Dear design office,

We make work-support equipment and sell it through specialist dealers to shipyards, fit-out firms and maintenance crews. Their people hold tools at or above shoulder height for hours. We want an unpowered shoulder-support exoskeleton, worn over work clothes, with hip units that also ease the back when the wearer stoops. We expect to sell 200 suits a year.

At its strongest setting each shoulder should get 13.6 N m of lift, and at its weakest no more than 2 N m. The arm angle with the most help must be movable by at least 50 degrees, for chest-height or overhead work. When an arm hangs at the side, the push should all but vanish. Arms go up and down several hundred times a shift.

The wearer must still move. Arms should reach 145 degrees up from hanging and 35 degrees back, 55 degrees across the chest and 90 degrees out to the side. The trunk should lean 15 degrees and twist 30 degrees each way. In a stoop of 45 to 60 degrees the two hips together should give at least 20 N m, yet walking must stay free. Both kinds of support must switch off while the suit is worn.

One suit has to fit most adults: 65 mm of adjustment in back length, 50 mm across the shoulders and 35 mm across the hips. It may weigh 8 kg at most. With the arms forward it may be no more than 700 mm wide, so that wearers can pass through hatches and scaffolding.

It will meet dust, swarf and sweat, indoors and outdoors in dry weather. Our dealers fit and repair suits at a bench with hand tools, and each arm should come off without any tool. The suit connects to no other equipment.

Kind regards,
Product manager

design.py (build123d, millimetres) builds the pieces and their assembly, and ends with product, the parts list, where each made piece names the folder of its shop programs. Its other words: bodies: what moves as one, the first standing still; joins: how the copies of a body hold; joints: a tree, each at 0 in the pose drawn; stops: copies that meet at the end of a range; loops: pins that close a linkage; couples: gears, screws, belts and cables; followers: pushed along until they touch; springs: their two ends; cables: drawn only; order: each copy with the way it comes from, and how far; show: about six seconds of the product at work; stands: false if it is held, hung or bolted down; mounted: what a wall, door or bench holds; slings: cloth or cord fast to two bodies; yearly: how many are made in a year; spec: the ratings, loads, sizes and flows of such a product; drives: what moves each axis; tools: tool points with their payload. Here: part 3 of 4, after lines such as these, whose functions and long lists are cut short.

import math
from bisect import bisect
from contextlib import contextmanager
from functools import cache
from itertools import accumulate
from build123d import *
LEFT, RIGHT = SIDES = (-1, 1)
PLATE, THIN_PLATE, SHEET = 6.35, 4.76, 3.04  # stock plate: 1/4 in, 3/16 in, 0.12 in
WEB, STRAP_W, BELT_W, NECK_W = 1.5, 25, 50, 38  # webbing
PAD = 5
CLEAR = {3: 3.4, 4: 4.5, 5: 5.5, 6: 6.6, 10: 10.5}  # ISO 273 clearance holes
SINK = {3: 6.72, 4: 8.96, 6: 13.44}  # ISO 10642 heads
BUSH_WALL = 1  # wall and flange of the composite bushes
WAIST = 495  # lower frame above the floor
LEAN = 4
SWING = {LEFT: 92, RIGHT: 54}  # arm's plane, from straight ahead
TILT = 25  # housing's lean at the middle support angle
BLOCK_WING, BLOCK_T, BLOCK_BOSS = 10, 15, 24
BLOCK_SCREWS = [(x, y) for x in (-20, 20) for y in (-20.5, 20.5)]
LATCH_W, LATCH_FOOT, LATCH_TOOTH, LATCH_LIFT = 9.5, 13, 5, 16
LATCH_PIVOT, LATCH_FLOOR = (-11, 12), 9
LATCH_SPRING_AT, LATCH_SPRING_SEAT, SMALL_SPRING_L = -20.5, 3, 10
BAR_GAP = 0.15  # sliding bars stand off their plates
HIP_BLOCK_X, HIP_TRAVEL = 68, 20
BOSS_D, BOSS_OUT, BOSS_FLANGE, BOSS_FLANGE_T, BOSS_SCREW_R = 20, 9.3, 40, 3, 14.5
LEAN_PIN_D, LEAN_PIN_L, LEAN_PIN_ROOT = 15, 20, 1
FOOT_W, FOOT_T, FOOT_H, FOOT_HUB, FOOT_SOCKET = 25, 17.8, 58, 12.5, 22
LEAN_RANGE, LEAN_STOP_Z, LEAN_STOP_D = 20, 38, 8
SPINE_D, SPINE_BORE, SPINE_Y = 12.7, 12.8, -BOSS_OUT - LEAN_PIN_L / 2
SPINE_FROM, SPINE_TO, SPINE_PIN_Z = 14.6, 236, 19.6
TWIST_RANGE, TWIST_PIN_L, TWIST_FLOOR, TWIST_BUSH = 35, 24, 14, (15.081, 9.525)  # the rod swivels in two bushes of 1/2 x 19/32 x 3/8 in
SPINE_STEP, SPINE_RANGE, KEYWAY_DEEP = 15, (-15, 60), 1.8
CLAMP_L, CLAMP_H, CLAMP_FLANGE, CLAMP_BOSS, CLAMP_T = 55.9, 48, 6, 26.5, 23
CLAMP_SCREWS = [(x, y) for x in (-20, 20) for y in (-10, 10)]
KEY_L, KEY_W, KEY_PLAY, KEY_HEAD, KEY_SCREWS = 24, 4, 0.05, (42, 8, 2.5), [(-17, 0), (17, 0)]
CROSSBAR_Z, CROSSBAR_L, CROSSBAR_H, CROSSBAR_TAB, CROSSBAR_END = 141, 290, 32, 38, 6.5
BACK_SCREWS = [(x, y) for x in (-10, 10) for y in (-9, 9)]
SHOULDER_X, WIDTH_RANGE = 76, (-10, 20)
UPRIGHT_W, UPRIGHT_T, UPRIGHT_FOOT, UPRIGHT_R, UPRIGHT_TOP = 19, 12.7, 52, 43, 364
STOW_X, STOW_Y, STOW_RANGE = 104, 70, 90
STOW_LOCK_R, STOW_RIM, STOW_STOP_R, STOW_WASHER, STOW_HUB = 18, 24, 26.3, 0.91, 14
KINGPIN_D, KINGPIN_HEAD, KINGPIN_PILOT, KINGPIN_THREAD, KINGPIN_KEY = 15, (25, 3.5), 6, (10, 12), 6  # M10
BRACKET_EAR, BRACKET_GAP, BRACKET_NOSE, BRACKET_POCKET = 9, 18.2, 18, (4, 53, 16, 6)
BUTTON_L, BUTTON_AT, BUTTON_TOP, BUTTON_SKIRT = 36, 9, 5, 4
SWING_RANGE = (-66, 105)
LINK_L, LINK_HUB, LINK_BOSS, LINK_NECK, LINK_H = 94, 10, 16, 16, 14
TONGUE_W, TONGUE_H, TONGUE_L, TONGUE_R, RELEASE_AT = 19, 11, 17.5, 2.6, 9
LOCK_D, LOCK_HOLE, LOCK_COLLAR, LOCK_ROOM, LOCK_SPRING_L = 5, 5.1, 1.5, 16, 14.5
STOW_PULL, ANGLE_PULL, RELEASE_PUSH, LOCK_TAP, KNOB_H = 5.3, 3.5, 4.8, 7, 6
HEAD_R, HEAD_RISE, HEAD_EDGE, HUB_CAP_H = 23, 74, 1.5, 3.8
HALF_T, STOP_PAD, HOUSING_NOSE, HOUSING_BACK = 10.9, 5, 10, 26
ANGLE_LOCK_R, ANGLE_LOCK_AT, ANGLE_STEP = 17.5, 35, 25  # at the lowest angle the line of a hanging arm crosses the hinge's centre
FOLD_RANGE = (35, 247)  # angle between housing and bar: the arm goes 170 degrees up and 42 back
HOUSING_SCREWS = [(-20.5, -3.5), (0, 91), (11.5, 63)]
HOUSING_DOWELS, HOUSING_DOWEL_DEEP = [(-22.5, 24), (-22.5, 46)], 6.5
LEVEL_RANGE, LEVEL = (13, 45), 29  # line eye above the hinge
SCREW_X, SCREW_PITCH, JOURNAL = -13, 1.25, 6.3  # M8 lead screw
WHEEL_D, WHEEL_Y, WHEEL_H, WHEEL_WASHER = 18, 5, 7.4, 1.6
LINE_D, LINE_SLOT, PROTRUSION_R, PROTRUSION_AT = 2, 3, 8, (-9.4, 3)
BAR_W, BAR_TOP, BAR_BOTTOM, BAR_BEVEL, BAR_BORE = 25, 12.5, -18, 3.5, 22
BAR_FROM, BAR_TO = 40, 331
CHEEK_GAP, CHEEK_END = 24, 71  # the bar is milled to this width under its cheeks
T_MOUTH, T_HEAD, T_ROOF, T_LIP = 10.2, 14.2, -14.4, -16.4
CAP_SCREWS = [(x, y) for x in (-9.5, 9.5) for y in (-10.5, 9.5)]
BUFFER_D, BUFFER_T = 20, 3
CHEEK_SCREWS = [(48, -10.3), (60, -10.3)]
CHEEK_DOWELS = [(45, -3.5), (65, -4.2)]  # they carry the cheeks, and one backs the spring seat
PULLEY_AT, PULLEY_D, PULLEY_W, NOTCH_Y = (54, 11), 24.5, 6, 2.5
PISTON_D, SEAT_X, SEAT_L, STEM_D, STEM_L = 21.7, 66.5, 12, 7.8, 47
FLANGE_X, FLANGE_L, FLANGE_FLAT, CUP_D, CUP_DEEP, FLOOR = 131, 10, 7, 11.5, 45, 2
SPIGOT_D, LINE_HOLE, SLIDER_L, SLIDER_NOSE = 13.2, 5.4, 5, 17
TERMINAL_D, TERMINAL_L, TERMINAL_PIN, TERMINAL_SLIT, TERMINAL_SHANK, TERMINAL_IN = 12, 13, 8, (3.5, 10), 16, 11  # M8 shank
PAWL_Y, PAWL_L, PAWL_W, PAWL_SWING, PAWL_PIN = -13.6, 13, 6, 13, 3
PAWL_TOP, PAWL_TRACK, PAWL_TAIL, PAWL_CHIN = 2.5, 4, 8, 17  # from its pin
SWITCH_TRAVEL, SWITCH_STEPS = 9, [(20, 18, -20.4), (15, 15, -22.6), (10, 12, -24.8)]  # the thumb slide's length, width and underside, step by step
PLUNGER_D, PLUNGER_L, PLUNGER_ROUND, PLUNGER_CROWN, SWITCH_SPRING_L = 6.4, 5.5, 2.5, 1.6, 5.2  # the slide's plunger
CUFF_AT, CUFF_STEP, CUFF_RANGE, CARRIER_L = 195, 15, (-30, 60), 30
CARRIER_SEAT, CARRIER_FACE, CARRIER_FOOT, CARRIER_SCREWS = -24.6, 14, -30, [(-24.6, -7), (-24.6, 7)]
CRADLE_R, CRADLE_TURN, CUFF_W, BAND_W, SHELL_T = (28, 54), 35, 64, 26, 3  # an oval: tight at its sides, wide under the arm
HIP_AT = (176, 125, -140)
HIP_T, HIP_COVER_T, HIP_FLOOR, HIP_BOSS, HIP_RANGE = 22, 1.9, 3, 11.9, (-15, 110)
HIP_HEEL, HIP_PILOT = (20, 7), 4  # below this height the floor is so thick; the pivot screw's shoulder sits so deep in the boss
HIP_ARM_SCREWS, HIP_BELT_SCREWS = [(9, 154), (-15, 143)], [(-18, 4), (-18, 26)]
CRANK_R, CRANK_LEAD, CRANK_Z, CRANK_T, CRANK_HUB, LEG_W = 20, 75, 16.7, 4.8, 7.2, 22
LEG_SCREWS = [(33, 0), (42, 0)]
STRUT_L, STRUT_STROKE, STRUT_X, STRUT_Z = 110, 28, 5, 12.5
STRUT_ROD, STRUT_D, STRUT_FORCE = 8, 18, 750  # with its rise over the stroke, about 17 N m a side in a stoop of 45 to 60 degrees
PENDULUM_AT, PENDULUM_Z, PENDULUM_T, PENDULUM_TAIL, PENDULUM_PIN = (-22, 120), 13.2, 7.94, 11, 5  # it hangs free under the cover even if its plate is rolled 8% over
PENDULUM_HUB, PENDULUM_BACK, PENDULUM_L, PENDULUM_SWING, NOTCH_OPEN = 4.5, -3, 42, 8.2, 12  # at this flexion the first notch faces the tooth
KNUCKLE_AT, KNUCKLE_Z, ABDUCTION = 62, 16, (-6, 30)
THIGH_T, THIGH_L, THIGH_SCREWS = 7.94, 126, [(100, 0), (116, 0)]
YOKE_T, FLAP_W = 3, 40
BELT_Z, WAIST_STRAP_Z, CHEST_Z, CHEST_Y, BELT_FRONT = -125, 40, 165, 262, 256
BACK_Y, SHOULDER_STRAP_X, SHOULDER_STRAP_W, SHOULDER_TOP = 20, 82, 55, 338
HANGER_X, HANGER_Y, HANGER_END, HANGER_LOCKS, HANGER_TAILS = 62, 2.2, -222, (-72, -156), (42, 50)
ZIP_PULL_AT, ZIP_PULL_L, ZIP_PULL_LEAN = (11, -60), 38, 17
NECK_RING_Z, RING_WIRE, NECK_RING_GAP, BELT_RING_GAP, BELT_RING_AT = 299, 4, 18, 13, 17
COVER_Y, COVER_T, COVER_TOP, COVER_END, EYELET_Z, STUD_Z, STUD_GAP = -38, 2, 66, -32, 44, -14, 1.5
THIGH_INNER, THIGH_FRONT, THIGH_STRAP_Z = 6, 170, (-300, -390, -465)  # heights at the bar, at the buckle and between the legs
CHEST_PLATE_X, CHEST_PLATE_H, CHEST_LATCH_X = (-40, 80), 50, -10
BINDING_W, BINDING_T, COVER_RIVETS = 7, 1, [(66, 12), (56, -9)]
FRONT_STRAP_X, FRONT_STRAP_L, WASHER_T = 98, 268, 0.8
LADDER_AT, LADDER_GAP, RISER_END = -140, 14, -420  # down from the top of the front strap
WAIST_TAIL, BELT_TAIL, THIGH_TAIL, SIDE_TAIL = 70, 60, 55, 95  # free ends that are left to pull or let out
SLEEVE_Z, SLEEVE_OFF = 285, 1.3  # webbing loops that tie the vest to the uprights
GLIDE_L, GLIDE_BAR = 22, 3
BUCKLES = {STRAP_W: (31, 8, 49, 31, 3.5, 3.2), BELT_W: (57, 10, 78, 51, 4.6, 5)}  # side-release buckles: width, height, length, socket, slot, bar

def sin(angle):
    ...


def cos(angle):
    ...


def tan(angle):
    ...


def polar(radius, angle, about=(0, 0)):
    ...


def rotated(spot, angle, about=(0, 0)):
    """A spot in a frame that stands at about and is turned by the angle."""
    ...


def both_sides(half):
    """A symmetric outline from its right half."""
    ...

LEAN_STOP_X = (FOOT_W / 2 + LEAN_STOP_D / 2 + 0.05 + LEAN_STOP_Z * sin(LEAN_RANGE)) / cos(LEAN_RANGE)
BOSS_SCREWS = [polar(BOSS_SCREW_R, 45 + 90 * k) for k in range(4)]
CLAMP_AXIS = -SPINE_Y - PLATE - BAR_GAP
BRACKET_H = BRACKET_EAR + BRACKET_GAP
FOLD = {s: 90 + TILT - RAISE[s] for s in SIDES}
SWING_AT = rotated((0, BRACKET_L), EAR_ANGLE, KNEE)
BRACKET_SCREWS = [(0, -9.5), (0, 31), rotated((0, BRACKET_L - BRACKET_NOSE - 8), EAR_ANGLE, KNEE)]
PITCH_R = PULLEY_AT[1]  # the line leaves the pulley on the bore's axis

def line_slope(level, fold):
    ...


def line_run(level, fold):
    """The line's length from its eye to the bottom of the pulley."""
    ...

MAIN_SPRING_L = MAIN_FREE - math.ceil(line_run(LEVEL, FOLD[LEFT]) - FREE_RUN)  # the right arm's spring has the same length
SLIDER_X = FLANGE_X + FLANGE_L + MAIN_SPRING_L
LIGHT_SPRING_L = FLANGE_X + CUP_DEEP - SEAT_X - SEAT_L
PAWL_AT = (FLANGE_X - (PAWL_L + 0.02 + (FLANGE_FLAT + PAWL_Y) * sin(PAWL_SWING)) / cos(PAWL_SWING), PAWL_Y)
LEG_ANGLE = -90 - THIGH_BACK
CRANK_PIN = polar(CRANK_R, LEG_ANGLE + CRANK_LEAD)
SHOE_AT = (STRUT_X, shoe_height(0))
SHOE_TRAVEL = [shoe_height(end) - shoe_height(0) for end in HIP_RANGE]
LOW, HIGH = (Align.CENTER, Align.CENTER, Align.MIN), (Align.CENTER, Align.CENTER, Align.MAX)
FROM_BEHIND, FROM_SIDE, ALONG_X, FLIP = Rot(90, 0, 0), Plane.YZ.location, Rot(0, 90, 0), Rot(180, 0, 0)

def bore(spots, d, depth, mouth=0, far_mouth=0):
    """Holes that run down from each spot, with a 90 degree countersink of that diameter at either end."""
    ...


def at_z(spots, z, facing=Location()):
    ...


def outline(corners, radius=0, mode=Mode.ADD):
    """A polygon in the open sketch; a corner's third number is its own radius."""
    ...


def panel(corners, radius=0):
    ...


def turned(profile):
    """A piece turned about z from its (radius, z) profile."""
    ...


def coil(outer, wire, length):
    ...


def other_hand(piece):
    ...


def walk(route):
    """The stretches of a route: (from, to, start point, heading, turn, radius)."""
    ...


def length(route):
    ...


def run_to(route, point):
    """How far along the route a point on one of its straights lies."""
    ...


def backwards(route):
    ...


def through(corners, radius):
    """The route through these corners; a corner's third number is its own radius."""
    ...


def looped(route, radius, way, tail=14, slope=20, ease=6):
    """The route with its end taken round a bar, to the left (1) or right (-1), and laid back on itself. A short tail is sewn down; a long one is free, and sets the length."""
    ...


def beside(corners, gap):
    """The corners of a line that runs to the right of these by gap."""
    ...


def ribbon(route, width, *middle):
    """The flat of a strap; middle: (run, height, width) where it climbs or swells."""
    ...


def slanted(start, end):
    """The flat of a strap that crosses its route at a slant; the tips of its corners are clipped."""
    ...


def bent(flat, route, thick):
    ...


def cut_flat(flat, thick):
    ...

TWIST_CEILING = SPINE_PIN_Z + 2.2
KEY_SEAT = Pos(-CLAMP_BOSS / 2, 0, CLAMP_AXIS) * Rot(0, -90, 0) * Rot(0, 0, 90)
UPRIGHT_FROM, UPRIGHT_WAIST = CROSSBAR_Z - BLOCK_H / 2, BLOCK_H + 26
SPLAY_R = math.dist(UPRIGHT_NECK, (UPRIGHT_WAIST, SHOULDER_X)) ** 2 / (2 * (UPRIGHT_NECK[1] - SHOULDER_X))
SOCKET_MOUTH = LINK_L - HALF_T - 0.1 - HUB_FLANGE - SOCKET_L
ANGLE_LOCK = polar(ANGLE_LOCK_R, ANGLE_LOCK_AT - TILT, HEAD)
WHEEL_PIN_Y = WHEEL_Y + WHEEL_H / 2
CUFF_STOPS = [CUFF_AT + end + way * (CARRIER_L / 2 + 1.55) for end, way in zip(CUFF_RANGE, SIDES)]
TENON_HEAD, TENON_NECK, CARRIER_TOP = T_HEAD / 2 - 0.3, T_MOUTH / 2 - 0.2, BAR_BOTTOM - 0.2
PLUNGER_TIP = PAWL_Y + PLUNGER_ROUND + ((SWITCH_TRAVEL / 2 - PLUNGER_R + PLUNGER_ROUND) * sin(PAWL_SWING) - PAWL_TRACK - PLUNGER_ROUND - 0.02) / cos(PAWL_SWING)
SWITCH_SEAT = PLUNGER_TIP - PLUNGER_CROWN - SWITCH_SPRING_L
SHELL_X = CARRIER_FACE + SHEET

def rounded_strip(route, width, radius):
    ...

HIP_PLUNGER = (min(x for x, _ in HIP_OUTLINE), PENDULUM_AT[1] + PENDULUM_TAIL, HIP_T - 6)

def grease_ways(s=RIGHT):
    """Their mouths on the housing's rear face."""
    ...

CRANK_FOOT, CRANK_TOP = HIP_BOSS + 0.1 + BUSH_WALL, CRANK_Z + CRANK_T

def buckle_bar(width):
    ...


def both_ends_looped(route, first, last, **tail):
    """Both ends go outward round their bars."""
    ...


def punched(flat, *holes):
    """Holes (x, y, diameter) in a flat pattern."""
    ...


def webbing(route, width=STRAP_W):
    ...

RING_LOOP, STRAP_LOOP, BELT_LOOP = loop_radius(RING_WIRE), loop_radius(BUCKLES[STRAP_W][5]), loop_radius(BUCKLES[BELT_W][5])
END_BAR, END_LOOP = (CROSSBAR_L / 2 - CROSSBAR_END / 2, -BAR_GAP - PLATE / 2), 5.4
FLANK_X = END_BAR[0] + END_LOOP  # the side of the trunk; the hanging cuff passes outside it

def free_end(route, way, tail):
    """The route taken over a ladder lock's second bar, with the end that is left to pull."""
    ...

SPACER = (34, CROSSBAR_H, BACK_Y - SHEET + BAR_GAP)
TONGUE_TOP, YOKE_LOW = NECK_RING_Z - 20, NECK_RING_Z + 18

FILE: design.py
def make_back_spacer():
    with BuildPart() as spacer:
        with BuildSketch():
            RectangleRounded(*SPACER[:2], 4)
        extrude(amount=SPACER[2])
        bore(at_z(BACK_SCREWS, SPACER[2]), CLEAR[4], SPACER[2])
        bore([(0, 0, SPACER[2])], 12, SPACER[2])  # lightening hole
    return spacer.part


def back_plate_flat():
    return panel(both_sides([(50, 113), (67, 120), (114, 143, 4), (114, CHEST_Z - 2, 4), (50, CHEST_Z - 2), (50, 195), (30, 208)]), 8)


def make_back_plate():
    """It spreads the arms' moment over the back, and carries the back pad. Both pass over the lumbar pad as the trunk twists"""
    with BuildPart() as plate:
        extrude(back_plate_flat(), amount=SHEET)
        bore([Pos(x, CROSSBAR_Z + y) * FLIP for x, y in BACK_SCREWS], CLEAR[4], SHEET, SINK[4])
    return plate.part


def back_pad_flat():
    return panel(both_sides([(52, 110), (72, 117), (122, 140), (124, 226), (34, 214), (26, TONGUE_TOP)]), 8)


def make_back_pad():
    return cut_flat(back_pad_flat(), PAD)


SHOULDER_ROUTE = through([(BACK_Y - PAD / 2, CHEST_Z), (BACK_Y - PAD / 2, SHOULDER_TOP, 35), (CHEST_Y + PAD / 2, SHOULDER_TOP, 95), (CHEST_Y + PAD / 2, CHEST_Z - 50)], 0)


def shoulder_strap_flat():
    return rounded_strip(SHOULDER_ROUTE, SHOULDER_STRAP_W, 10)


def make_shoulder_strap():
    return bent(shoulder_strap_flat(), SHOULDER_ROUTE, PAD)


SLEEVE_SLANT = math.degrees(math.asin((SLEEVE_Z - UPRIGHT_FROM - UPRIGHT_WAIST) / SPLAY_R))
SLEEVE_AT, SLEEVE_X = SHOULDER_X + SPLAY_R * (1 - cos(SLEEVE_SLANT)), UPRIGHT_W / 2 + SLEEVE_OFF
SLEEVE_ROUTE = through([(-27, BACK_Y - PAD - WEB / 2), (-SLEEVE_X, BACK_Y - PAD - WEB / 2), (-SLEEVE_X, -SLEEVE_OFF), (SLEEVE_X, -SLEEVE_OFF), (SLEEVE_X, UPRIGHT_T + SLEEVE_OFF), (-9, UPRIGHT_T + SLEEVE_OFF)], 1.5 * WEB)


def make_upright_loop():
    return webbing(SLEEVE_ROUTE)


def neck_yoke_flat():
    return panel(both_sides([(24, YOKE_LOW), (56, 266), (100, 266), (100, 296), (66, 306), (34, YOKE_LOW + 24)]), 6)


def make_neck_yoke():
    return cut_flat(neck_yoke_flat(), YOKE_T)


NECK_LOOP_ROUTE = looped(((0, -NECK_RING_GAP / 2 - 30), 90, [(30, 0, 0)]), RING_LOOP, 1, tail=18)


def make_neck_loop():
    return webbing(NECK_LOOP_ROUTE, NECK_W)


def chest_pad_flat():
    return punched(panel(both_sides([(112, CHEST_Z - 45), (112, CHEST_Z + 55), (50, CHEST_Z + 55), (36, CHEST_Z + 30)]), 10), (CHEST_LATCH_X, CHEST_Z, 6))


def make_chest_pad():
    return cut_flat(chest_pad_flat(), PAD)


def chest_plate_flat():
    (left, right), h = CHEST_PLATE_X, CHEST_PLATE_H / 2
    return punched(panel([(left, -h), (right, -h), (right, h), (left, h)], 12), (CHEST_LATCH_X, 0, 14))


def make_chest_plate():
    return cut_flat(chest_plate_flat(), SHELL_T)


FRONT_STRAP_Y = CHEST_Y + PAD + WEB / 2
SIDE_CORNERS = [(FLANK_X, END_BAR[1]), (FLANK_X, 225), (122, FRONT_STRAP_Y), (CHEST_PLATE_X[1] + 3, FRONT_STRAP_Y)]
SIDE_ROUTE = backwards(looped(backwards(through(SIDE_CORNERS, 20)), END_LOOP, -1, tail=SIDE_TAIL, slope=45, ease=3))
SIDE_SLIDE_Y = 27


def side_strap_flat():
    climb = [run_to(SIDE_ROUTE, (FLANK_X, y)) for y in (44, 200)]
    line = [(14, CROSSBAR_Z - 66), (SIDE_TAIL - 39, CROSSBAR_Z), (climb[0], CROSSBAR_Z), (climb[1], CHEST_Z), (length(SIDE_ROUTE), CHEST_Z)]
    return panel(beside(line, STRAP_W / 2) + beside(line, -STRAP_W / 2)[::-1])


@cache
def make_right_side_strap():
    return bent(side_strap_flat(), SIDE_ROUTE, WEB)


def make_left_side_strap():
    return other_hand(make_right_side_strap())


FRONT_ROUTE = looped(through([(FRONT_STRAP_Y, 0), (FRONT_STRAP_Y, LADDER_AT)], 0), STRAP_LOOP, -1)
RISER_FOOT, RISER_Y, RISER_TOP = BELT_FRONT - (PAD + WEB) / 2, FRONT_STRAP_Y - 2 * STRAP_LOOP, LADDER_AT - LADDER_GAP
RISER_UP = through([(RISER_FOOT, -FRONT_STRAP_L), (RISER_FOOT, RISER_TOP - 50), (RISER_Y, RISER_TOP - 18), (RISER_Y, RISER_TOP)], 20)
RISER_ROUTE = free_end(RISER_UP, -1, RISER_TOP - RISER_END)


def make_front_strap():
    return webbing(FRONT_ROUTE)


def make_riser_strap():
    """From the belt up through the front strap's ladder lock; its long free end follows every spine length."""
    return webbing(RISER_ROUTE)


THIGH_OUTER, THIGH_REAR = HIP_AT[0] + KNUCKLE_Z - THIGH_T / 2 - WEB / 2, HANGER_Y + 2 * WEB
THIGH_MIDDLE, THIGH_BENDS = 92, (35, 42)
THIGH_CORNERS = [(THIGH_MIDDLE - buckle_bar(BELT_W), THIGH_FRONT), (THIGH_INNER, THIGH_FRONT, 24), (THIGH_INNER, THIGH_REAR, THIGH_BENDS[0]), (THIGH_OUTER, THIGH_REAR, THIGH_BENDS[1]), (THIGH_OUTER, THIGH_FRONT, 30), (THIGH_MIDDLE + buckle_bar(BELT_W), THIGH_FRONT)]
THIGH_ROUTE = both_ends_looped(through(THIGH_CORNERS, 0), BELT_LOOP, BELT_LOOP, tail=THIGH_TAIL)
THIGH_STRAP_SCREWS = [polar(KNUCKLE_AT + x, LEG_ANGLE, HIP_AT[1:]) for x, _ in THIGH_SCREWS]


def thigh_strap_flat():
    bar, front, inner = THIGH_STRAP_Z
    run = lambda *spot: run_to(THIGH_ROUTE, spot)
    line = [(run(THIGH_INNER, 140), front, BELT_W), (run(THIGH_INNER, 50), inner, 60), (run(50, THIGH_REAR), inner + 22, 72), (run(140, THIGH_REAR), front + 16, 60), (run(THIGH_OUTER, 52), bar - 4, BELT_W),
            (run(THIGH_OUTER, 84), bar, BELT_W), (run(THIGH_OUTER + 1, 139), bar - 50, BELT_W), (run(156, THIGH_FRONT), front, BELT_W)]
    return punched(ribbon(THIGH_ROUTE, BELT_W, *line), *((run(THIGH_OUTER, y), z, CLEAR[4]) for y, z in THIGH_STRAP_SCREWS))


@cache
def make_right_thigh_strap():
    return bent(thigh_strap_flat(), THIGH_ROUTE, WEB)


def make_left_thigh_strap():
    return other_hand(make_right_thigh_strap())


# Seat and leg straps are of woven elastic, which stretches to more than twice its length as the hip bends.
SEAT_ROUTE = through([(HANGER_X - 20, THIGH_REAR - WEB), (THIGH_OUTER + WEB, THIGH_REAR - WEB), (THIGH_OUTER + WEB, 60)], THIGH_BENDS[1] + WEB)
LEG_ROUTE = through([(HANGER_X + 30, HANGER_Y - WEB), (THIGH_INNER - WEB, HANGER_Y - WEB), (THIGH_INNER - WEB, 80)], THIGH_BENDS[0] + WEB)


def seat_strap_flat():
    return slanted((20, HANGER_END + 16), (walk(SEAT_ROUTE)[1][1] - 24, THIGH_STRAP_Z[0] - 14))


def leg_strap_flat():
    return slanted((24, HANGER_END + 28), (walk(LEG_ROUTE)[1][1] + 4, THIGH_STRAP_Z[2] + 6))


@cache
def make_right_seat_strap():
    return bent(seat_strap_flat(), SEAT_ROUTE, WEB)


def make_left_seat_strap():
    return other_hand(make_right_seat_strap())


def round_thigh(angle, layers, along):
    """A spot on a tangent to the thigh strap's outer bend, so many layers of webbing outside it."""
    return rotated((along, -THIGH_BENDS[1] - layers * WEB), angle, (THIGH_OUTER - THIGH_BENDS[1], THIGH_REAR + THIGH_BENDS[1]))


TAB_R = THIGH_BENDS[1] + 2 * WEB
SEAT_TAB_ROUTE = through([round_thigh(48, 2, -1), (*round_thigh(48, 2, TAB_R * tan(11)), TAB_R), round_thigh(70, 2, 1.5), round_thigh(81, 1, -3), round_thigh(81, 1, 4)], 3)


def make_seat_tab():
    """It is sewn over the seat strap's end, and down on to the thigh strap."""
    return webbing(SEAT_TAB_ROUTE)


@cache
def make_right_leg_strap():
    return bent(leg_strap_flat(), LEG_ROUTE, WEB)


def make_left_leg_strap():
    return other_hand(make_right_leg_strap())


# ---------------------------------------------------------------- bought parts

HEX_KEY = {3: 2, 4: 2.5, 5: 3, 6: 4, 8: 5}
PIVOT_HEAD, PIVOT_THREADS = (14, 2), {7: 6, 14: 6, 25: 7}  # low-head shoulder screws: the head, and the length of the M6 thread for each length of shoulder
PLUNGER_THREAD, PLUNGER_PULL, PLUNGER_COLLAR, SHORT_NOSE, LONG_NOSE = 6, 3, 2.5, 3.5, 6.7
STRUT_EYE = 12
STRUT_TUBE = STRUT_L - 2 * STRUT_EYE - STRUT_STROKE - 2


def keyed(profile, key, deep):
    """A turned screw with a hexagon socket in its top."""
    body, top = turned(profile), profile[0][1]
    with BuildPart() as screw:
        add(body)
        with BuildSketch(Plane.XY.offset(top)):
            RegularPolygon(key / 2, 6, major_radius=False)
        extrude(amount=-deep, mode=Mode.SUBTRACT)
    return screw.part


def tip(d, z):
    return [(d / 2, z + d / 10), (0.4 * d, z), (0, z)]


@cache
def countersunk_screw(d, long):
    return keyed([(0, 0), (SINK[d] / 2, 0), (d / 2, (d - SINK[d]) / 2), *tip(d, -long)], HEX_KEY[d], 0.4 * d)


@cache
def button_screw(d, long):
    return keyed([(0, 0.55 * d), (0.4 * d, 0.55 * d), (0.76 * d, 0.4 * d, d), (0.95 * d, 0.08 * d), (0.95 * d, 0), (d / 2, 0), *tip(d, -long)], HEX_KEY[d], 0.35 * d)


def set_screw(d, long):
    return keyed([(0, 0), (d / 2, 0), *tip(d, -long)], d / 2, 0.39 * d)


@cache
def shoulder_screw(d, long):
    """The shoulder's end seats on z = 0."""
    (head, high), thread, deep = PIVOT_HEAD, 6, PIVOT_THREADS[long]
    return keyed([(0, long + high), (head / 2 - 0.4, long + high), (head / 2, long + high - 0.4), (head / 2, long), (d / 2 - 0.015, long), (d / 2 - 0.015, 0), (thread / 2, 0), *tip(thread, -deep)], HEX_KEY[thread], 3)


@cache
def dowel(d, long):
    return turned([(0, 0), (0.4 * d, 0), (d / 2, d / 10), (d / 2, long - d / 10), (0.4 * d, long), (0, long)])


@cache
def hard_dowel(d, long):
    """ISO 8734: a 15 degree lead at z = 0, and a rounded end to strike."""
    lead = {3: 0.5, 4: 0.63, 5: 0.8, 6: 1.2}[d]
    return turned([(0, 0), (d / 2 - lead * sin(15) / cos(15), 0), (d / 2, lead), (d / 2, long, 0.08 * d), (0, long)])


def spring_pin(d, long):
    return turned([(0.3 * d, 0), (0.4 * d, 0), (d / 2, -d / 5), (d / 2, d / 5 - long), (0.4 * d, -long), (0.3 * d, -long)])


@cache
def washer(hole, outer, thick):
    return coil(outer, (outer - hole) / 2, thick)


@cache
def bush(d, long, flange, mouth=0):
    """The flange's underside seats on z = 0."""
    r, end = d / 2 + BUSH_WALL, BUSH_WALL - long
    return turned([(d / 2, end), (r - 0.2, end), (r, end + 0.6), (r, 0), (flange / 2, 0), (flange / 2, BUSH_WALL), (d / 2, BUSH_WALL, mouth)])


def twist_bush():
    r, long = TWIST_BUSH[0] / 2, TWIST_BUSH[1]
    return turned([(SPINE_D / 2 + 0.02, 0), (r - 0.2, 0), (r, 0.6), (r, long), (SPINE_D / 2 + 0.02, long)])


@cache
def plunger_body():
    with BuildPart() as body:
        with BuildSketch():
            RegularPolygon(5, 6, major_radius=False)
        extrude(amount=PLUNGER_COLLAR)
        Cylinder(4, PLUNGER_THREAD, align=HIGH)
        Cylinder(2.02, 3 * PLUNGER_THREAD, mode=Mode.SUBTRACT)
    return body.part


@cache
def plunger_pin(nose):
    end, foot = -PLUNGER_THREAD - nose, PLUNGER_COLLAR
    return turned([(0, end), (1.6, end), (1.98, end + 0.4), (1.98, foot), (4, foot), (4, foot + 2.5), (6, foot + 4, 1), (6, foot + 7, 1.5), (0, foot + 7)])


def strut_end(neck, profile):
    """An eye about z, with what is turned behind it along x."""
    shank = turned(profile)
    with BuildPart() as end:
        with BuildSketch():
            Circle(STRUT_EYE / 2)
            Rectangle(STRUT_EYE + 0.5, neck, align=(Align.MIN, Align.CENTER))
            Circle(3.05, mode=Mode.SUBTRACT)
        extrude(amount=2.5, both=True)
        add(ALONG_X * shank)
    return end.part


def strut_tube():
    end = STRUT_EYE + STRUT_TUBE
    return strut_end(8, [(0, STRUT_EYE), (STRUT_D / 2, STRUT_EYE, 2), (STRUT_D / 2, end, 1), (STRUT_ROD / 2, end), (STRUT_ROD / 2, STRUT_EYE + 4), (0, STRUT_EYE + 4)])


def strut_rod():
    end = STRUT_L - STRUT_EYE - STRUT_TUBE + 8
    return strut_end(6, [(0, STRUT_EYE), (STRUT_ROD / 2, STRUT_EYE), (STRUT_ROD / 2, end), (0, end)])


def spine_cap():
    r = SPINE_D / 2 - 0.15
    return turned([(r, -9), (r + 1.2, -9), (r + 1.2, 1.5, 1.4), (0, 1.5), (0, 0), (r, 0)])


def buffer():
    return turned([(0, 0), (BUFFER_D / 2, 0), (0.42 * BUFFER_D, -BUFFER_T), (0, -BUFFER_T)])


def strap_ring(width, gap):
    """A welded rectangular ring; the strap runs along x."""
    with BuildPart() as ring:
        with BuildSketch():
            RectangleRounded(gap + RING_WIRE, width + 2 + 2 * RING_WIRE, RING_WIRE + 1)
            RectangleRounded(gap - RING_WIRE, width + 2, 1, mode=Mode.SUBTRACT)
        extrude(amount=RING_WIRE / 2, both=True)
        chamfer(ring.edges().filter_by(Axis.Z, reverse=True), 0.3 * RING_WIRE)
    return ring.part


@cache
def glide(thick=WEB):
    """An arched three-bar slide: webbing of this thickness runs along x, under its end bars and over the middle one."""
    high = thick / 2 + 2.5
    with BuildPart() as slide:
        with BuildSketch():
            RectangleRounded(GLIDE_L, STRAP_W + 1 + 2 * GLIDE_BAR, GLIDE_BAR)
        extrude(amount=high, both=True)
        Box(GLIDE_L - 2 * GLIDE_BAR, STRAP_W + 1, high + thick / 2, align=LOW, mode=Mode.SUBTRACT)
        Box(GLIDE_L, STRAP_W + 1, thick, mode=Mode.SUBTRACT)
        with Locations([(s * (GLIDE_L + GLIDE_BAR) / 2, 0) for s in SIDES]):
            Box(GLIDE_L, STRAP_W + 1, high, align=HIGH, mode=Mode.SUBTRACT)
    return slide.part


def ladder_lock():
    """Two round bars, the first at the origin, and a thumb bar over the strap's free end."""
    bar, over, wide = BUCKLES[STRAP_W][5], STRAP_LOOP + WEB / 2, STRAP_W + 1
    with BuildPart() as lock:
        with BuildSketch(Plane.XZ):
            outline([(-4, -2.5), (LADDER_GAP + 4, -2.5), (LADDER_GAP + 14, over), (LADDER_GAP + 14, over + 2.5), (LADDER_GAP + 3, over + 2.5), (-4, 2.5)], 1)
        extrude(amount=wide / 2 + GLIDE_BAR, both=True)
        with BuildSketch(Plane.XZ):
            outline([(-5, -3), (LADDER_GAP + 15, -3), (LADDER_GAP + 15, over), (LADDER_GAP + 7, over), (LADDER_GAP + 7, over + 3), (-5, over + 3)])
        extrude(amount=wide / 2, both=True, mode=Mode.SUBTRACT)
        with Locations([Pos(x, 0) * FROM_BEHIND for x in (0, LADDER_GAP)]):
            Cylinder(bar / 2 - 0.02, wide)
    return lock.part


def buckle_half(width, way):
    """Half of a buckle's body, from its joint to the round bar that takes the strap."""
    w, h, long, socket, slot, bar = BUCKLES[width]
    joint, end = socket - long / 2, way * long / 2
    with BuildPart() as half:
        with BuildSketch(Plane.XZ):
            outline(both_sides([(long / 4, -h / 2), (long / 2, -bar / 2 - 0.5), (long / 2, bar / 2 + 0.5), (long / 4, h / 2)]))
        extrude(amount=w / 2, both=True)
        with BuildSketch():
            outline([(joint, -w / 2, 0), (end, -w / 2), (end, w / 2), (joint, w / 2, 0)], 2.4)
        extrude(amount=h, both=True, mode=Mode.INTERSECT)
        with Locations((end, 0)):
            Box(2 * (bar + slot), width + 1, h, mode=Mode.SUBTRACT)
        with Locations(Pos(way * buckle_bar(width), 0) * FROM_BEHIND):
            Cylinder(bar / 2 - 0.02, width + 1)
    return half.part


def buckle_prongs(width, play=0):
    w, h, long, socket, slot, bar = BUCKLES[width]
    joint, deep = socket - long / 2, socket - 1.6 * bar - slot
    with BuildPart() as prongs:
        with BuildSketch():
            for s in SIDES:
                outline([(joint + 1, s * (0.33 * w - play)), (joint + 1, s * (0.42 * w + play)), (joint - 0.26 * deep + play, s * (0.42 * w + play)), (joint - 0.26 * deep + play, s * (w / 2 + play)),
                         (joint - 0.65 * deep, s * (0.48 * w + 9 * play)), (joint - deep - play, s * (0.24 * w + play)), (joint - deep - play, s * (0.17 * w - play)), (joint - 0.6 * deep, s * (0.33 * w - play))])
        extrude(amount=0.3 * h + play, both=True)
    return prongs.part


def buckle_socket(width):
    w, h, long, socket, *_ = BUCKLES[width]
    body, room = buckle_half(width, LEFT), buckle_prongs(width, 0.2)
    with BuildPart() as half:
        add(body)
        add(room, mode=Mode.SUBTRACT)
        with Locations([(0.63 * socket - long / 2, s * 0.62 * w) for s in SIDES]):  # bays for the fingers
            Cylinder(0.22 * w, h, mode=Mode.SUBTRACT)
    return half.part


def buckle_plug(width):
    body, prongs = buckle_half(width, RIGHT), buckle_prongs(width)
    with BuildPart() as half:
        add([body, prongs])
    return half.part


def zip_pull():
    """A loop of cord along x, with its moulded tip; it lies on z = 0."""
    with BuildPart() as pull:
        with BuildSketch():
            SlotCenterPoint((ZIP_PULL_L / 3, 0), (2.4, 0), 4.8)
            SlotCenterPoint((ZIP_PULL_L / 3, 0), (2.4, 0), 1.2, mode=Mode.SUBTRACT)
        extrude(amount=1.8)
        with BuildSketch():
            outline([(ZIP_PULL_L - 15, -2.6), (ZIP_PULL_L, -3.5), (ZIP_PULL_L, 3.5), (ZIP_PULL_L - 15, 2.6)], 2)
        extrude(amount=4)
    return pull.part


def eyelet():
    return turned([(4, 1.6, 0.8), (7, 1.6, 1.5), (7, 0), (4.25, 0), (4.25, -COVER_T), (7, -COVER_T), (7, -COVER_T - 0.5), (4, -COVER_T - 0.5)])


def cap_rivet():
    grip = COVER_T + BINDING_T
    return turned([(0, 0.8), (2.5, 0.8, 0.7), (2.5, 0), (1.25, 0), (1.25, -grip), (2.5, -grip), (2.5, -grip - 0.5), (0, -grip - 0.5)])


def chest_button():
    gap = -SHELL_T - PAD / 2
    return turned([(0, 6), (13, 6, 4), (13, 0), (7, 0), (7, gap), (4, gap), (4, 0), (0, 0)])


def chest_stud():
    gap, pad = -SHELL_T - PAD / 2, -SHELL_T - PAD
    return turned([(0, 0), (4, 0), (4, gap), (6.8, gap), (6.8, pad), (3, pad), (3, pad - PAD), (6.8, pad - PAD), (6.8, pad - PAD - 1), (0, pad - PAD - 1)])


def stud_cap():
    under = -COVER_T - STUD_GAP + 0.5
    return turned([(0, 2), (6, 2, 1.7), (6, 0), (1.7, 0), (1.7, -COVER_T), (5, -COVER_T), (5, under), (2.5, under), (2.5, -COVER_T - 0.2), (0, -COVER_T - 0.2)])


def stud_post():
    flap = -COVER_T - STUD_GAP
    return turned([(0, -COVER_T - 0.2), (2.5, -COVER_T - 0.2), (2.5, flap + 0.5), (5, flap + 0.5), (5, flap), (1.7, flap), (1.7, flap - WEB), (4.5, flap - WEB), (4.5, flap - WEB - 0.6), (0, flap - WEB - 0.6)])


# ---------------------------------------------------------------- where every copy sits, what carries it, and when it goes in
# Every screw goes in with threadlocker.
# "hand" holds the joints that the wearer's trunk, thighs and arms move

PLACES, BODIES, STEPS = {}, {"hips": []}, [[]]
JOINS, JOINTS, STOPS, LOOPS, COUPLES, FOLLOWERS, COILS, LINES, SLINGS = ([] for _ in range(9))
HAND = {LEFT: "Left", RIGHT: "Right"}
OUTWARD = {LEFT: Rot(0, 180, 0), RIGHT: Location()}  # turns z outward in a frame that is seen from the side
FORWARD = Rot(-90, 0, 0)


def point(frame, *spot):
    return [round(v, 3) + 0 for v in (frame * Pos(*spot or (0, 0, 0))).position]


def way(frame, *direction):
    return [round(v, 5) + 0 for v in (frame * Pos(*direction or (0, 0, 1))).position - frame.position]


def copy(piece, body, place):
    PLACES.setdefault(piece, []).append(place)
    BODIES.setdefault(body, []).append(name := f"{piece}-{len(PLACES[piece])}")
    return name


def fit(piece, body, *places, come=None, travel=40, **joins):
    """Copies that go in together, from their own +z unless come says otherwise; joins: kind = the copy that takes them."""
    names = [copy(piece, body, place) for place in places]
    STEPS[-1].append({"put": names, **({"in_place": come} if isinstance(come, str) else {"from": come or way(places[0]), "travel": travel})})
    JOINS.extend([name, other, kind] for kind, others in joins.items() for other in ([others] if isinstance(others, str) else others) for name in names)
    return names[0] if len(names) == 1 else names


@contextmanager
def group(name, come, travel=60):
    STEPS.append([])
    yield
    steps = STEPS.pop()
    STEPS[-1] += [{"group": name, "steps": steps}, {"put": [f"@{name}"], "from": come, "travel": travel}]


def joint(name, kind, on, moves, frame, axis=(0, 0, 1), span=None, stops=(), **words):
    JOINTS.append({"name": name, "type": kind, "on": on, "moves": moves, "at": point(frame), "axis": way(frame, *axis), **({"range": [round(v, 2) for v in span]} if span else {}), **words})
    STOPS.extend({"joint": name, "at": round(end, 2), "between": list(pair)} for end, pair in zip(span or (), stops) if pair)


def seated(piece, on, pushes, frame, long, come=None):
    """A coil spring along the frame's z, from one body to the other."""
    name = fit(piece, on, frame, come=come)
    COILS.append({"copy": name, "from": [on, point(frame)], "to": [pushes, point(frame, 0, 0, long)]})
    return name


def plunger(name, kind, on, frame):
    body, pin = copy(f"{kind} plunger body", on, frame), copy(f"{kind} plunger pin", name, frame)
    STEPS[-1].append({"put": [body, pin], "from": way(frame), "travel": 25})
    joint(name, "slide", on, name, frame, span=(0, PLUNGER_PULL), holds_by=[body, pin])
    return pin


def latched_block(piece, body, latch_body, frame):
    pivot = frame * Pos(0, *LATCH_PIVOT)
    with group(f"{latch_body} block", way(frame)):
        block = fit(piece, body, frame)
        seated("Latch spring", body, latch_body, frame * Pos(0, LATCH_SPRING_AT, LATCH_SPRING_SEAT), SMALL_SPRING_L)
        latch = fit("Latch", latch_body, pivot * FROM_SIDE, come=way(frame))
        fit("Dowel 3x24", body, pivot * Pos(-BLOCK_BOSS / 2, 0, 0) * ALONG_X, press=block)
    joint(latch_body, "hinge", body, latch_body, pivot, (1, 0, 0), (0, LATCH_LIFT), [(latch, block)] * 2)
    return block, latch


LOWER = Pos(0, 0, WAIST)
UPPER = LOWER * Rot(0, LEAN, 0)
BRACKET = {s: UPPER * Pos(s * STOW_X, STOW_Y, UPRIGHT_TOP + STOW_WASHER) for s in SIDES}
LINK = {s: BRACKET[s] * Pos(s * SWING_AT[0], SWING_AT[1], BRACKET_EAR + BRACKET_GAP / 2) * Rot(0, 0, -s * SWING[s]) for s in SIDES}
HUB = {s: LINK[s] * Pos(s * LINK_L, 0, 0) * FROM_SIDE for s in SIDES}
HOUSING = {s: HUB[s] * Rot(0, 0, TILT) * Pos(0, -HEAD_RISE, 0) for s in SIDES}
BAR = {s: HOUSING[s] * Rot(0, 0, 90 - FOLD[s]) for s in SIDES}
CUFF = {s: BAR[s] * Pos(CUFF_AT, 0, 0) * Rot(0, s * 90, 0) for s in SIDES}
HIP = {s: LOWER * Pos(s * HIP_AT[0], *HIP_AT[1:]) * FROM_SIDE for s in SIDES}
LEG = {s: HIP[s] * Rot(0, 0, LEG_ANGLE) for s in SIDES}
THIGH = {s: LEG[s] * Pos(KNUCKLE_AT, 0, s * KNUCKLE_Z) for s in SIDES}


def out(frame, s, x=0, y=0, z=0):
    """A place whose z counts outward on either side."""
    return frame * Pos(x, y, s * z) * OUTWARD[s]


def side_of(s):
    return lambda name: f"{HAND[s].lower()} {name}"


def lower_frame():
    back = LOWER * Pos(0, PLATE, 0) * FROM_BEHIND
    plate = fit("Lumbar plate", "hips", back)
    boss = fit("Pivot boss", "hips", back, come=way(back * FLIP))
    fit("Screw M4x8 countersunk", "hips", *(back * spot for spot in at_z(BOSS_SCREWS, -BOSS_FLANGE_T, FLIP)))
    stops = fit("Dowel 8x24", "hips", *(back * Pos(s * LEAN_STOP_X, LEAN_STOP_Z, 0) for s in SIDES), press=plate)
    for s in SIDES:
        my, frame = side_of(s), LOWER * Pos(s * HIP_BLOCK_X, 0, 0) * FROM_BEHIND
        arm = fit(f"{HAND[s]} side arm", my("hip"), LOWER * OUTWARD[s], come=way(back))
        block, latch = latched_block("Hip block", "hips", my("hip latch"), frame)
        fit("Screw M4x16 countersunk", "hips", *(frame * spot for spot in at_z(BLOCK_SCREWS, -PLATE, FLIP)))
        joint(my("hip width"), "slide", "hips", my("hip"), frame, (s, 0, 0), (0, HIP_TRAVEL), [(arm, boss), (arm, block)], after={my("hip latch"): LATCH_LIFT}, holds_by=[latch, arm])
    return plate, stops


def hip_unit(s):
    my, hip, leg = side_of(s), HIP[s], LEG[s]
    come, body = way(hip, 0, 0, s), my("hip")
    pin = (*CRANK_PIN, s * STRUT_Z)
    strut = hip * Pos(*pin) * Rot(0, 0, math.degrees(math.atan2(SHOE_AT[1] - CRANK_PIN[1], SHOE_AT[0] - CRANK_PIN[0])))
    with group(my("hip unit"), come):
        housing = fit(f"{HAND[s]} hip housing", body, hip)
        with group(my("shoe"), come):
            shoe = fit(f"{HAND[s]} hip shoe", my("shoe"), hip * Pos(*SHOE_AT))
            fit("Dowel 6x12", my("shoe"), out(hip, s, *SHOE_AT, HIP_FLOOR + 0.4), press=shoe)
        # The gas spring stays at full length, as in walking; it shortens only while the pendulum holds the shoe
        STEPS[-1].append({"put": [copy("Gas spring tube", my("strut"), strut * Pos(STRUT_L, 0, 0) * Rot(0, 0, 180)), copy("Gas spring rod", my("strut"), strut)], "from": come, "travel": 30})
        with group(my("leg"), come):
            crank = fit(f"{HAND[s]} hip crank", my("crank"), leg)
            fit("Bush 8x9", my("crank"), out(leg, s, z=CRANK_FOOT) * FLIP, press=crank)
            fit("Dowel 6x12", my("crank"), out(hip, s, *CRANK_PIN, CRANK_TOP - 12), press=crank)
            fit("Screw M3x4", my("crank"), *(out(leg, s, *spot, CRANK_TOP) for spot in LEG_SCREWS))
            bar = fit("Thigh bar", my("thigh"), THIGH[s], come=come)
            fit("Dowel 4x22", my("crank"), THIGH[s] * Pos(0, -LEG_W / 2, 0) * FORWARD, press=crank)
        fit("Shoulder screw 8x14", body, out(hip, s, z=HIP_BOSS - HIP_PILOT))
        fit("Dowel 5x20", body, out(hip, s, *PENDULUM_AT, HIP_T - 20.5), press=housing)
        pendulum = fit("Pendulum", my("pendulum"), hip * Pos(*PENDULUM_AT, PENDULUM_Z if s == RIGHT else -PENDULUM_Z - PENDULUM_T), come=come)
        lock = plunger(my("hip switch"), "Short", body, hip * Pos(*HIP_PLUNGER[:2], s * HIP_PLUNGER[2]) * Rot(0, -90, 0))
        fit("Screw M4x6", body, *(hip * mouth for mouth in grease_ways(s)))
        fit("Hip cover", body, hip * Pos(0, 0, HIP_T if s == RIGHT else -HIP_T - HIP_COVER_T), come=come)
        fit("Screw M4x12", body, *(out(hip, s, *spot, HIP_T + HIP_COVER_T) for spot in HIP_BELT_SCREWS))
    fit("Screw M5x30", body, *(out(hip, s, *spot, HIP_T + HIP_COVER_T) for spot in HIP_ARM_SCREWS))
    joint(my("hip flexion"), "hinge", body, my("crank"), hip, span=HIP_RANGE, stops=[(crank, housing)] * 2, holds_by="hand")
    joint(my("hip abduction"), "hinge", my("crank"), my("thigh"), THIGH[s], (0, -s, 0), ABDUCTION, [(bar, crank)] * 2, after={side_of(-s)("hip abduction"): -2 * ABDUCTION[0]}, holds_by="hand")
    joint(my("strut"), "hinge", my("crank"), my("strut"), strut, span=(-HIP_RANGE[1] - 20, 5 - HIP_RANGE[0]))
    joint(my("shoe"), "slide", body, my("shoe"), hip * Pos(*SHOE_AT, s * STRUT_Z), (0, 1, 0), SHOE_TRAVEL)
    LOOPS.append({"between": [my("strut"), my("shoe")], "at": point(hip, *SHOE_AT, s * STRUT_Z), "axis": way(hip)})
    joint(my("pendulum"), "hinge", body, my("pendulum"), hip * Pos(*PENDULUM_AT, s * HIP_PLUNGER[2]), span=(0, PENDULUM_SWING), stops=[(pendulum, housing), (pendulum, shoe)],
          after={my("hip switch"): PLUNGER_PULL, my("hip flexion"): NOTCH_OPEN}, holds_by=[lock, pendulum])

def spine(stops):
    up = lambda z: UPPER * Pos(0, SPINE_Y, z)
    foot_at = up(0) * FROM_BEHIND
    with group("spine", way(foot_at)):
        foot = fit("Spine foot", "spine", foot_at)
        for face in (Location(), FLIP):
            fit("Bush 15x9", "spine", foot_at * face * Pos(0, 0, FOOT_T / 2), press=foot)
        fit("Nylon washer", "spine", up(SPINE_FROM - WHEEL_WASHER), travel=50)
        for z in (TWIST_CEILING + 0.5, FOOT_H - TWIST_BUSH[1] - 0.5):
            fit("Twist bush", "spine", up(z), travel=50, press=foot)
        rod = fit("Spine rod", "rod", up(0), travel=50)
        pin = fit("Spring pin 4x24", "rod", foot_at * Pos(0, SPINE_PIN_Z, TWIST_PIN_L / 2), press=rod)
    fit("Hub cap", "hips", end := LOWER * Pos(0, -BOSS_OUT - LEAN_PIN_L, 0) * FROM_BEHIND)
    fit("Screw M6x12 countersunk", "hips", end * Pos(0, 0, HUB_CAP_H))
    joint("lean", "hinge", "hips", "spine", foot_at, (0, 0, -1), (-LEAN_RANGE - LEAN, LEAN_RANGE - LEAN), [(foot, stop) for stop in stops], holds_by="hand")
    joint("twist", "hinge", "spine", "rod", up(FOOT_H - TWIST_BUSH[1]), span=(-TWIST_RANGE, TWIST_RANGE), stops=[(pin, foot)] * 2, after={"lean": -LEAN}, holds_by="hand")
    clamp_at = UPPER * Pos(0, -PLATE - BAR_GAP, CROSSBAR_Z) * FROM_BEHIND
    clamp = fit("Spine clamp", "back", clamp_at, come=way(UPPER), travel=130)
    key = fit("Spine key", "back", clamp_at * KEY_SEAT)
    fit("Screw M3x8", "back", *(clamp_at * KEY_SEAT * spot for spot in at_z(KEY_SCREWS, KEY_HEAD[2])))
    lock = plunger("spine lock", "Short", "back", clamp_at * Pos(CLAMP_BOSS / 2, 0, CLAMP_AXIS) * ALONG_X)
    fit("Spine cap", "rod", up(SPINE_TO), press=rod)
    crossbar = fit("Crossbar", "back", clamp_at * Pos(0, 0, -PLATE), come=way(clamp_at * FLIP), travel=10)
    fit("Screw M4x12", "back", *(clamp_at * spot for spot in at_z(CLAMP_SCREWS, CLAMP_FLANGE)))
    joint("spine length", "slide", "rod", "back", clamp_at * Pos(0, 0, CLAMP_AXIS), (0, 1, 0), SPINE_RANGE, [(key, rod)] * 2, after={"spine lock": PLUNGER_PULL}, holds_by=[lock, rod])
    return clamp, crossbar


def shoulder(s, clamp, crossbar):
    my, frame, at, link_at = side_of(s), UPPER * Pos(s * SHOULDER_X, 0, CROSSBAR_Z) * FROM_BEHIND, BRACKET[s], LINK[s] * OUTWARD[s]
    block, latch = latched_block("Shoulder block", my("upright"), my("shoulder latch"), frame)
    upright = fit(f"{HAND[s]} upright", my("upright"), UPPER * FROM_SIDE, come=way(frame * FLIP))
    fit("Screw M4x20 countersunk", my("upright"), *(frame * spot for spot in at_z(BLOCK_SCREWS, -UPRIGHT_T, FLIP)))
    joint(my("shoulder width"), "slide", "back", my("upright"), frame, (s, 0, 0), WIDTH_RANGE, [(block, clamp), (block, crossbar)], after={my("shoulder latch"): LATCH_LIFT}, holds_by=[latch, crossbar])
    fit("Bush 15x12", my("upright"), at * Pos(0, 0, -STOW_WASHER - UPRIGHT_T) * FLIP, press=upright)
    fit("Stow washer", my("upright"), at * Pos(0, 0, -STOW_WASHER))
    lock_at, release_at = at * Pos(0, STOW_LOCK_R, BRACKET_H - LOCK_ROOM), link_at * Pos(SOCKET_MOUTH + RELEASE_AT, 1.5 - TONGUE_W / 2, 0) * FORWARD
    with group(my("shoulder bracket"), way(at)):
        bracket = fit(f"{HAND[s]} shoulder bracket", my("bracket"), at * OUTWARD[s])
        stop = fit("Dowel 4x12", my("bracket"), at * Pos(0, STOW_STOP_R, 6) * FLIP, press=bracket)
        pin = fit("Stow pin", my("stow pin"), lock_at)
        seated("Lock spring", my("stow pin"), my("bracket"), lock_at * Pos(0, 0, LOCK_COLLAR), LOCK_SPRING_L)
        with group(my("link"), way(at)):
            link = fit(f"{HAND[s]} horizontal link", my("link"), link_at)
            for face in (Location(), FLIP):
                fit("Bush 8x7", my("link"), link_at * face * Pos(0, 0, LINK_BOSS / 2), press=link)
            button = fit("Release button", my("release"), release_at)
            seated("Small spring", my("release"), my("link"), release_at * Pos(0, 0, 1.5), SMALL_SPRING_L)
            plug = fit("Set screw M6x5", my("link"), release_at * Pos(0, 0, 1.5 + SMALL_SPRING_L + 5))
        plate = fit(f"{HAND[s]} bracket plate", my("bracket"), at * Pos(0, 0, BRACKET_H) * OUTWARD[s], come=way(at))
        fit("Screw M4x12 countersunk", my("bracket"), *(at * Pos(s * x, y, BRACKET_H + THIN_PLATE) for x, y in BRACKET_SCREWS))
        fit("Shoulder screw 8x25", my("bracket"), at * Pos(s * SWING_AT[0], SWING_AT[1], BRACKET_H + THIN_PLATE - 25))
        fit("Stow button", my("stow pin"), at * Pos(0, BUTTON_AT, BRACKET_H + THIN_PLATE + 0.2))
        fit("Screw M3x10 countersunk", my("stow pin"), at * Pos(0, STOW_LOCK_R, BRACKET_H + THIN_PLATE + 0.2 + BUTTON_TOP))
    fit("Kingpin", my("bracket"), at * Pos(0, 0, KINGPIN_PILOT) * FLIP)
    joint(my("stow pin"), "slide", my("bracket"), my("stow pin"), lock_at, span=(0, STOW_PULL), stops=[(pin, bracket), (pin, plate)])
    joint(my("stow"), "hinge", my("upright"), my("bracket"), at, (0, 0, -s), (0, STOW_RANGE), [(stop, upright)] * 2, after={my("stow pin"): STOW_PULL, my("swing"): -SWING[s] - 30}, holds_by=[pin, upright])
    joint(my("swing"), "hinge", my("bracket"), my("link"), LINK[s], (0, 0, -s), [a - SWING[s] for a in SWING_RANGE], [(link, bracket)] * 2, holds_by="hand")
    joint(my("release"), "slide", my("link"), my("release"), release_at, span=(0, RELEASE_PUSH), stops=[(button, link), (button, plug)])
    return button, link, way(release_at, 0, 0, RELEASE_PUSH)


def housing_unit(s):
    my, at = side_of(s), HOUSING[s]
    body, screw_at, lock_at = my("housing"), at * Pos(SCREW_X, 0, 0) * FORWARD, out(at, s, *ANGLE_LOCK, -LOCK_ROOM / 2)
    halves = ["Housing base", "Housing lid"][::s]
    inner = fit(halves[0], body, at)
    fit("Dowel 3x12", body, *(out(at, s, *spot, -6) for spot in HOUSING_DOWELS))
    with group(my("level screw"), way(lock_at)):
        screw = fit(f"{HAND[s]} lead screw", my("level screw"), screw_at)
        nut = fit(f"{HAND[s]} line bracket", my("line bracket"), at * Pos(0, LEVEL, 0), come=way(screw_at), travel=50)
        wheel = fit("Level wheel", my("level screw"), screw_at * Pos(0, 0, WHEEL_Y), come=way(screw_at * FLIP))
        fit("Spring pin 2x16", my("level screw"), screw_at * Pos(8, 0, WHEEL_PIN_Y) * ALONG_X, press=[wheel, screw])
        fit("Nylon washer", my("level screw"), screw_at * Pos(0, 0, WHEEL_Y - WHEEL_WASHER), come=way(screw_at * FLIP))
    pin = fit("Angle pin", my("angle pin"), lock_at)
    seated("Lock spring", my("angle pin"), body, lock_at * Pos(0, 0, LOCK_COLLAR), LOCK_SPRING_L)
    outer = fit(halves[1], body, at, come=way(lock_at))
    fit("Screw M3x20 countersunk", body, *(at * spot for spot in at_z(HOUSING_SCREWS, HALF_T)))
    fit("Angle knob", my("angle pin"), out(at, s, *ANGLE_LOCK, HALF_T + 0.2))
    fit("Screw M3x10 countersunk", my("angle pin"), out(at, s, *ANGLE_LOCK, HALF_T + 0.2 + KNOB_H))
    hub = fit(f"{HAND[s]} angle hub", my("hub"), HUB[s], come=way(lock_at * FLIP))
    fit("Hub cap", my("hub"), out(HUB[s], s, z=HALF_T + 0.1))
    fit("Screw M6x12 countersunk", my("hub"), out(HUB[s], s, z=HALF_T + 0.1 + HUB_CAP_H))
    turns = [360 * (h - LEVEL) / SCREW_PITCH for h in LEVEL_RANGE]
    joint(my("angle pin"), "slide", body, my("angle pin"), lock_at, span=(0, ANGLE_PULL), stops=[(pin, inner), (pin, outer)])
    joint(my("support angle"), "hinge", my("hub"), body, HUB[s], span=(-ANGLE_STEP, ANGLE_STEP), stops=[(pin, hub)] * 2, after={my("angle pin"): ANGLE_PULL}, holds_by=[pin, hub])
    joint(my("level wheel"), "hinge", body, my("level screw"), screw_at, span=turns)
    joint(my("support level"), "slide", body, my("line bracket"), at * Pos(SCREW_X, LEVEL, 0), (0, 1, 0), [h - LEVEL for h in LEVEL_RANGE])
    COUPLES.append({"follows": my("support level"), "drive": my("level wheel"), "ratio": -s * SCREW_PITCH / 360, "between": [nut, screw], **({"left": True} if s == LEFT else {})})
    return hub, [inner, outer], nut


def arm_bar(s):
    my, at = side_of(s), BAR[s]
    body, along, (low, top) = my("bar"), lambda x: at * Pos(x, 0, 0) * ALONG_X, [FOLD[s] - a for a in FOLD_RANGE[::-1]]
    pawl_at, terminal_at, cuff = at * Pos(*PAWL_AT), along(SLIDER_X - SLIDER_NOSE + TERMINAL_IN - TERMINAL_SHANK), CUFF[s]
    switch_at = at * Pos(PAWL_AT[0] + SWITCH_TRAVEL / 2, 0, 0)
    bar = fit("Arm bar", body, at)
    fit("Dowel 3x32", body, *(at * spot for spot in at_z(CHEEK_DOWELS, -16)), press=bar)
    cheeks = []
    for k in SIDES:
        with group(my(f"cheek {k + 2}"), way(at, 0, 0, k)):
            cheeks.append(fit("Cheek", body, at * Pos(0, 0, CHEEK_GAP / 2 if k > 0 else -CHEEK_GAP / 2 - THIN_PLATE)))
            fit("Bush 8x5", body, out(at, k, z=CHEEK_GAP / 2) * FLIP, press=cheeks[-1])
        fit("Screw M4x12", body, *(out(at, k, *spot, CHEEK_GAP / 2 + THIN_PLATE) for spot in CHEEK_SCREWS))
    fit("Pulley", body, at * Pos(*PULLEY_AT), come=way(at, 0, 1, 0))
    fit("Dowel 5x32", body, at * Pos(*PULLEY_AT, -16), press=cheeks)
    spring_seat = fit("Spring seat", body, along(SEAT_X), travel=BAR_TO - SEAT_X + 5)
    pawl = fit("Pawl", my("pawl"), pawl_at * Rot(0, 0, PAWL_SWING), come=way(at, 0, -1, 0), travel=15)
    with group(my("switch"), way(at, 1, 0, 0), BAR_TO - PAWL_AT[0] + 15):
        switch = fit("Switch", my("switch"), switch_at)
        seated("Switch spring", my("switch"), my("switch plunger"), switch_at * Pos(0, SWITCH_SEAT, 0) * FORWARD, SWITCH_SPRING_L)
        cup = fit("Switch plunger", my("switch plunger"), switch_at * Pos(0, PLUNGER_TIP, 0) * FORWARD)
    pawl_pin = fit("Dowel 3x20", body, out(at, s, *PAWL_AT, -10), press=bar)
    seated("Light spring", body, my("flange"), along(SEAT_X + SEAT_L), LIGHT_SPRING_L)
    flange = fit("Spring flange", my("flange"), along(FLANGE_X), travel=BAR_TO - FLANGE_X + 10)
    seated("Main spring", my("flange"), my("slider"), along(FLANGE_X + FLANGE_L), MAIN_SPRING_L)
    with group(my("slider"), way(at, 1, 0, 0), 90):
        terminal = fit("Line terminal", my("slider"), terminal_at)
        fit("Dowel 4x12", my("slider"), terminal_at * Pos(-TERMINAL_D / 2, 0, -TERMINAL_PIN) * ALONG_X, press=terminal)
        slider = fit("Slider", my("slider"), along(SLIDER_X))
        fit("Set screw M8x8", my("slider"), terminal_at * Pos(0, 0, TERMINAL_SHANK + 8))
    carrier = fit("Cuff carrier", my("cuff"), cuff, come=way(at, 1, 0, 0), travel=BAR_TO - CUFF_AT + CARRIER_L)
    stops = fit("Dowel 3x6", body, *(at * Pos(x, -BAR_BORE / 2 - 0.1, 0) * FROM_BEHIND for x in CUFF_STOPS), press=bar)
    lock = plunger(my("cuff lock"), "Long", my("cuff"), cuff * Pos(0, CARRIER_SEAT, 0) * FROM_BEHIND)
    with group(my("end cap"), way(at, 1, 0, 0)):
        cap = fit("End cap", body, along(BAR_TO))
        rubber = fit("Buffer", body, along(BAR_TO), come=way(at, -1, 0, 0), glue=cap)
    fit("Screw M3x12", body, *(along(BAR_TO) * spot for spot in at_z(CAP_SCREWS, THIN_PLATE)))
    band = fit("Cuff band", my("cuff"), cuff, come=way(at, 1, 0, 0), travel=100)
    shell = fit("Cuff shell", my("cuff"), cuff, come=way(at, 1, 0, 0), travel=100, glue=band)  # structural acrylic
    fit("Screw M4x10 countersunk", my("cuff"), *(cuff * Pos(SHELL_X, y, z) * ALONG_X for y, z in CARRIER_SCREWS), travel=20)
    pad = fit("Cuff pad", my("cuff"), cuff, come=way(at, 1, 0, 0), travel=100, glue=shell)  # by hook and loop
    strap = fit("Cuff strap", my("cuff"), cuff, come="threaded", sew=pad)
    fit("Hook tape", my("cuff"), cuff, come="tied", sew=strap)
    pull = (line_run(LEVEL, 180) - line_run(LEVEL, FOLD_RANGE[0])) / (top - low)
    joint(my("switch"), "slide", body, my("switch"), switch_at * Pos(0, T_LIP, 0), (-1, 0, 0), (0, SWITCH_TRAVEL), [(switch, pawl_pin)] * 2, holds_by=[cup, pawl])
    joint(my("switch plunger"), "slide", my("switch"), my("switch plunger"), switch_at * Pos(0, CARRIER_TOP - 2, 0), (0, 1, 0), (PAWL_Y - PAWL_TRACK - PLUNGER_TIP - 0.1, 0.1))
    FOLLOWERS.append({"joint": my("switch plunger"), "between": [cup, pawl], "toward": 1})
    off = {my("switch"): SWITCH_TRAVEL, my("elevation"): top}
    joint(my("pawl"), "hinge", body, my("pawl"), pawl_at, (0, 0, -1), (0, PAWL_SWING), [(pawl, bar)] * 2, after={**off, my("flange"): 1}, holds_by=[cup, pawl])
    # Flange, free spring and slider move as one: towards the cap with the arm overhead, and towards the seat when switched off. They stop short of both, unless the line parts.
    ends = (SEAT_X + SEAT_L + STEM_L - CUP_DEEP - FLANGE_X, BAR_TO - BUFFER_T - SLIDER_L - SLIDER_X - top * pull)
    joint(my("flange"), "slide", body, my("flange"), along(FLANGE_X), span=ends, stops=[(flange, spring_seat), (slider, rubber)], after={**off, my("pawl"): PAWL_SWING})
    joint(my("slider"), "slide", my("flange"), my("slider"), along(SLIDER_X), span=(low * pull, top * pull))
    COUPLES.append({"follows": my("slider"), "drive": my("elevation"), "ratio": pull, "cable": True})
    joint(my("cuff"), "slide", body, my("cuff"), cuff * Pos(0, T_LIP, 0), (0, 0, s), CUFF_RANGE, [(carrier, stop) for stop in stops], after={my("cuff lock"): PLUNGER_PULL}, holds_by=[lock, bar])
    slope = line_slope(LEVEL, FOLD[s])
    run = way(at, cos(slope), sin(slope), 0)
    LINES.append({"d": LINE_D, "finish": "grey plastic", "through": [[my("line bracket"), point(at, *polar(2, slope, polar(LEVEL, FOLD[s]))), run], [body, point(at, *polar(PITCH_R, slope - 90, PULLEY_AT)), run],
                                                              [body, point(at, PULLEY_AT[0], 0), way(at, 1, 0, 0)], [my("slider"), point(terminal_at, 0, 0, -TERMINAL_PIN - 2), way(at, 1, 0, 0)]]})
    return bar, cheeks
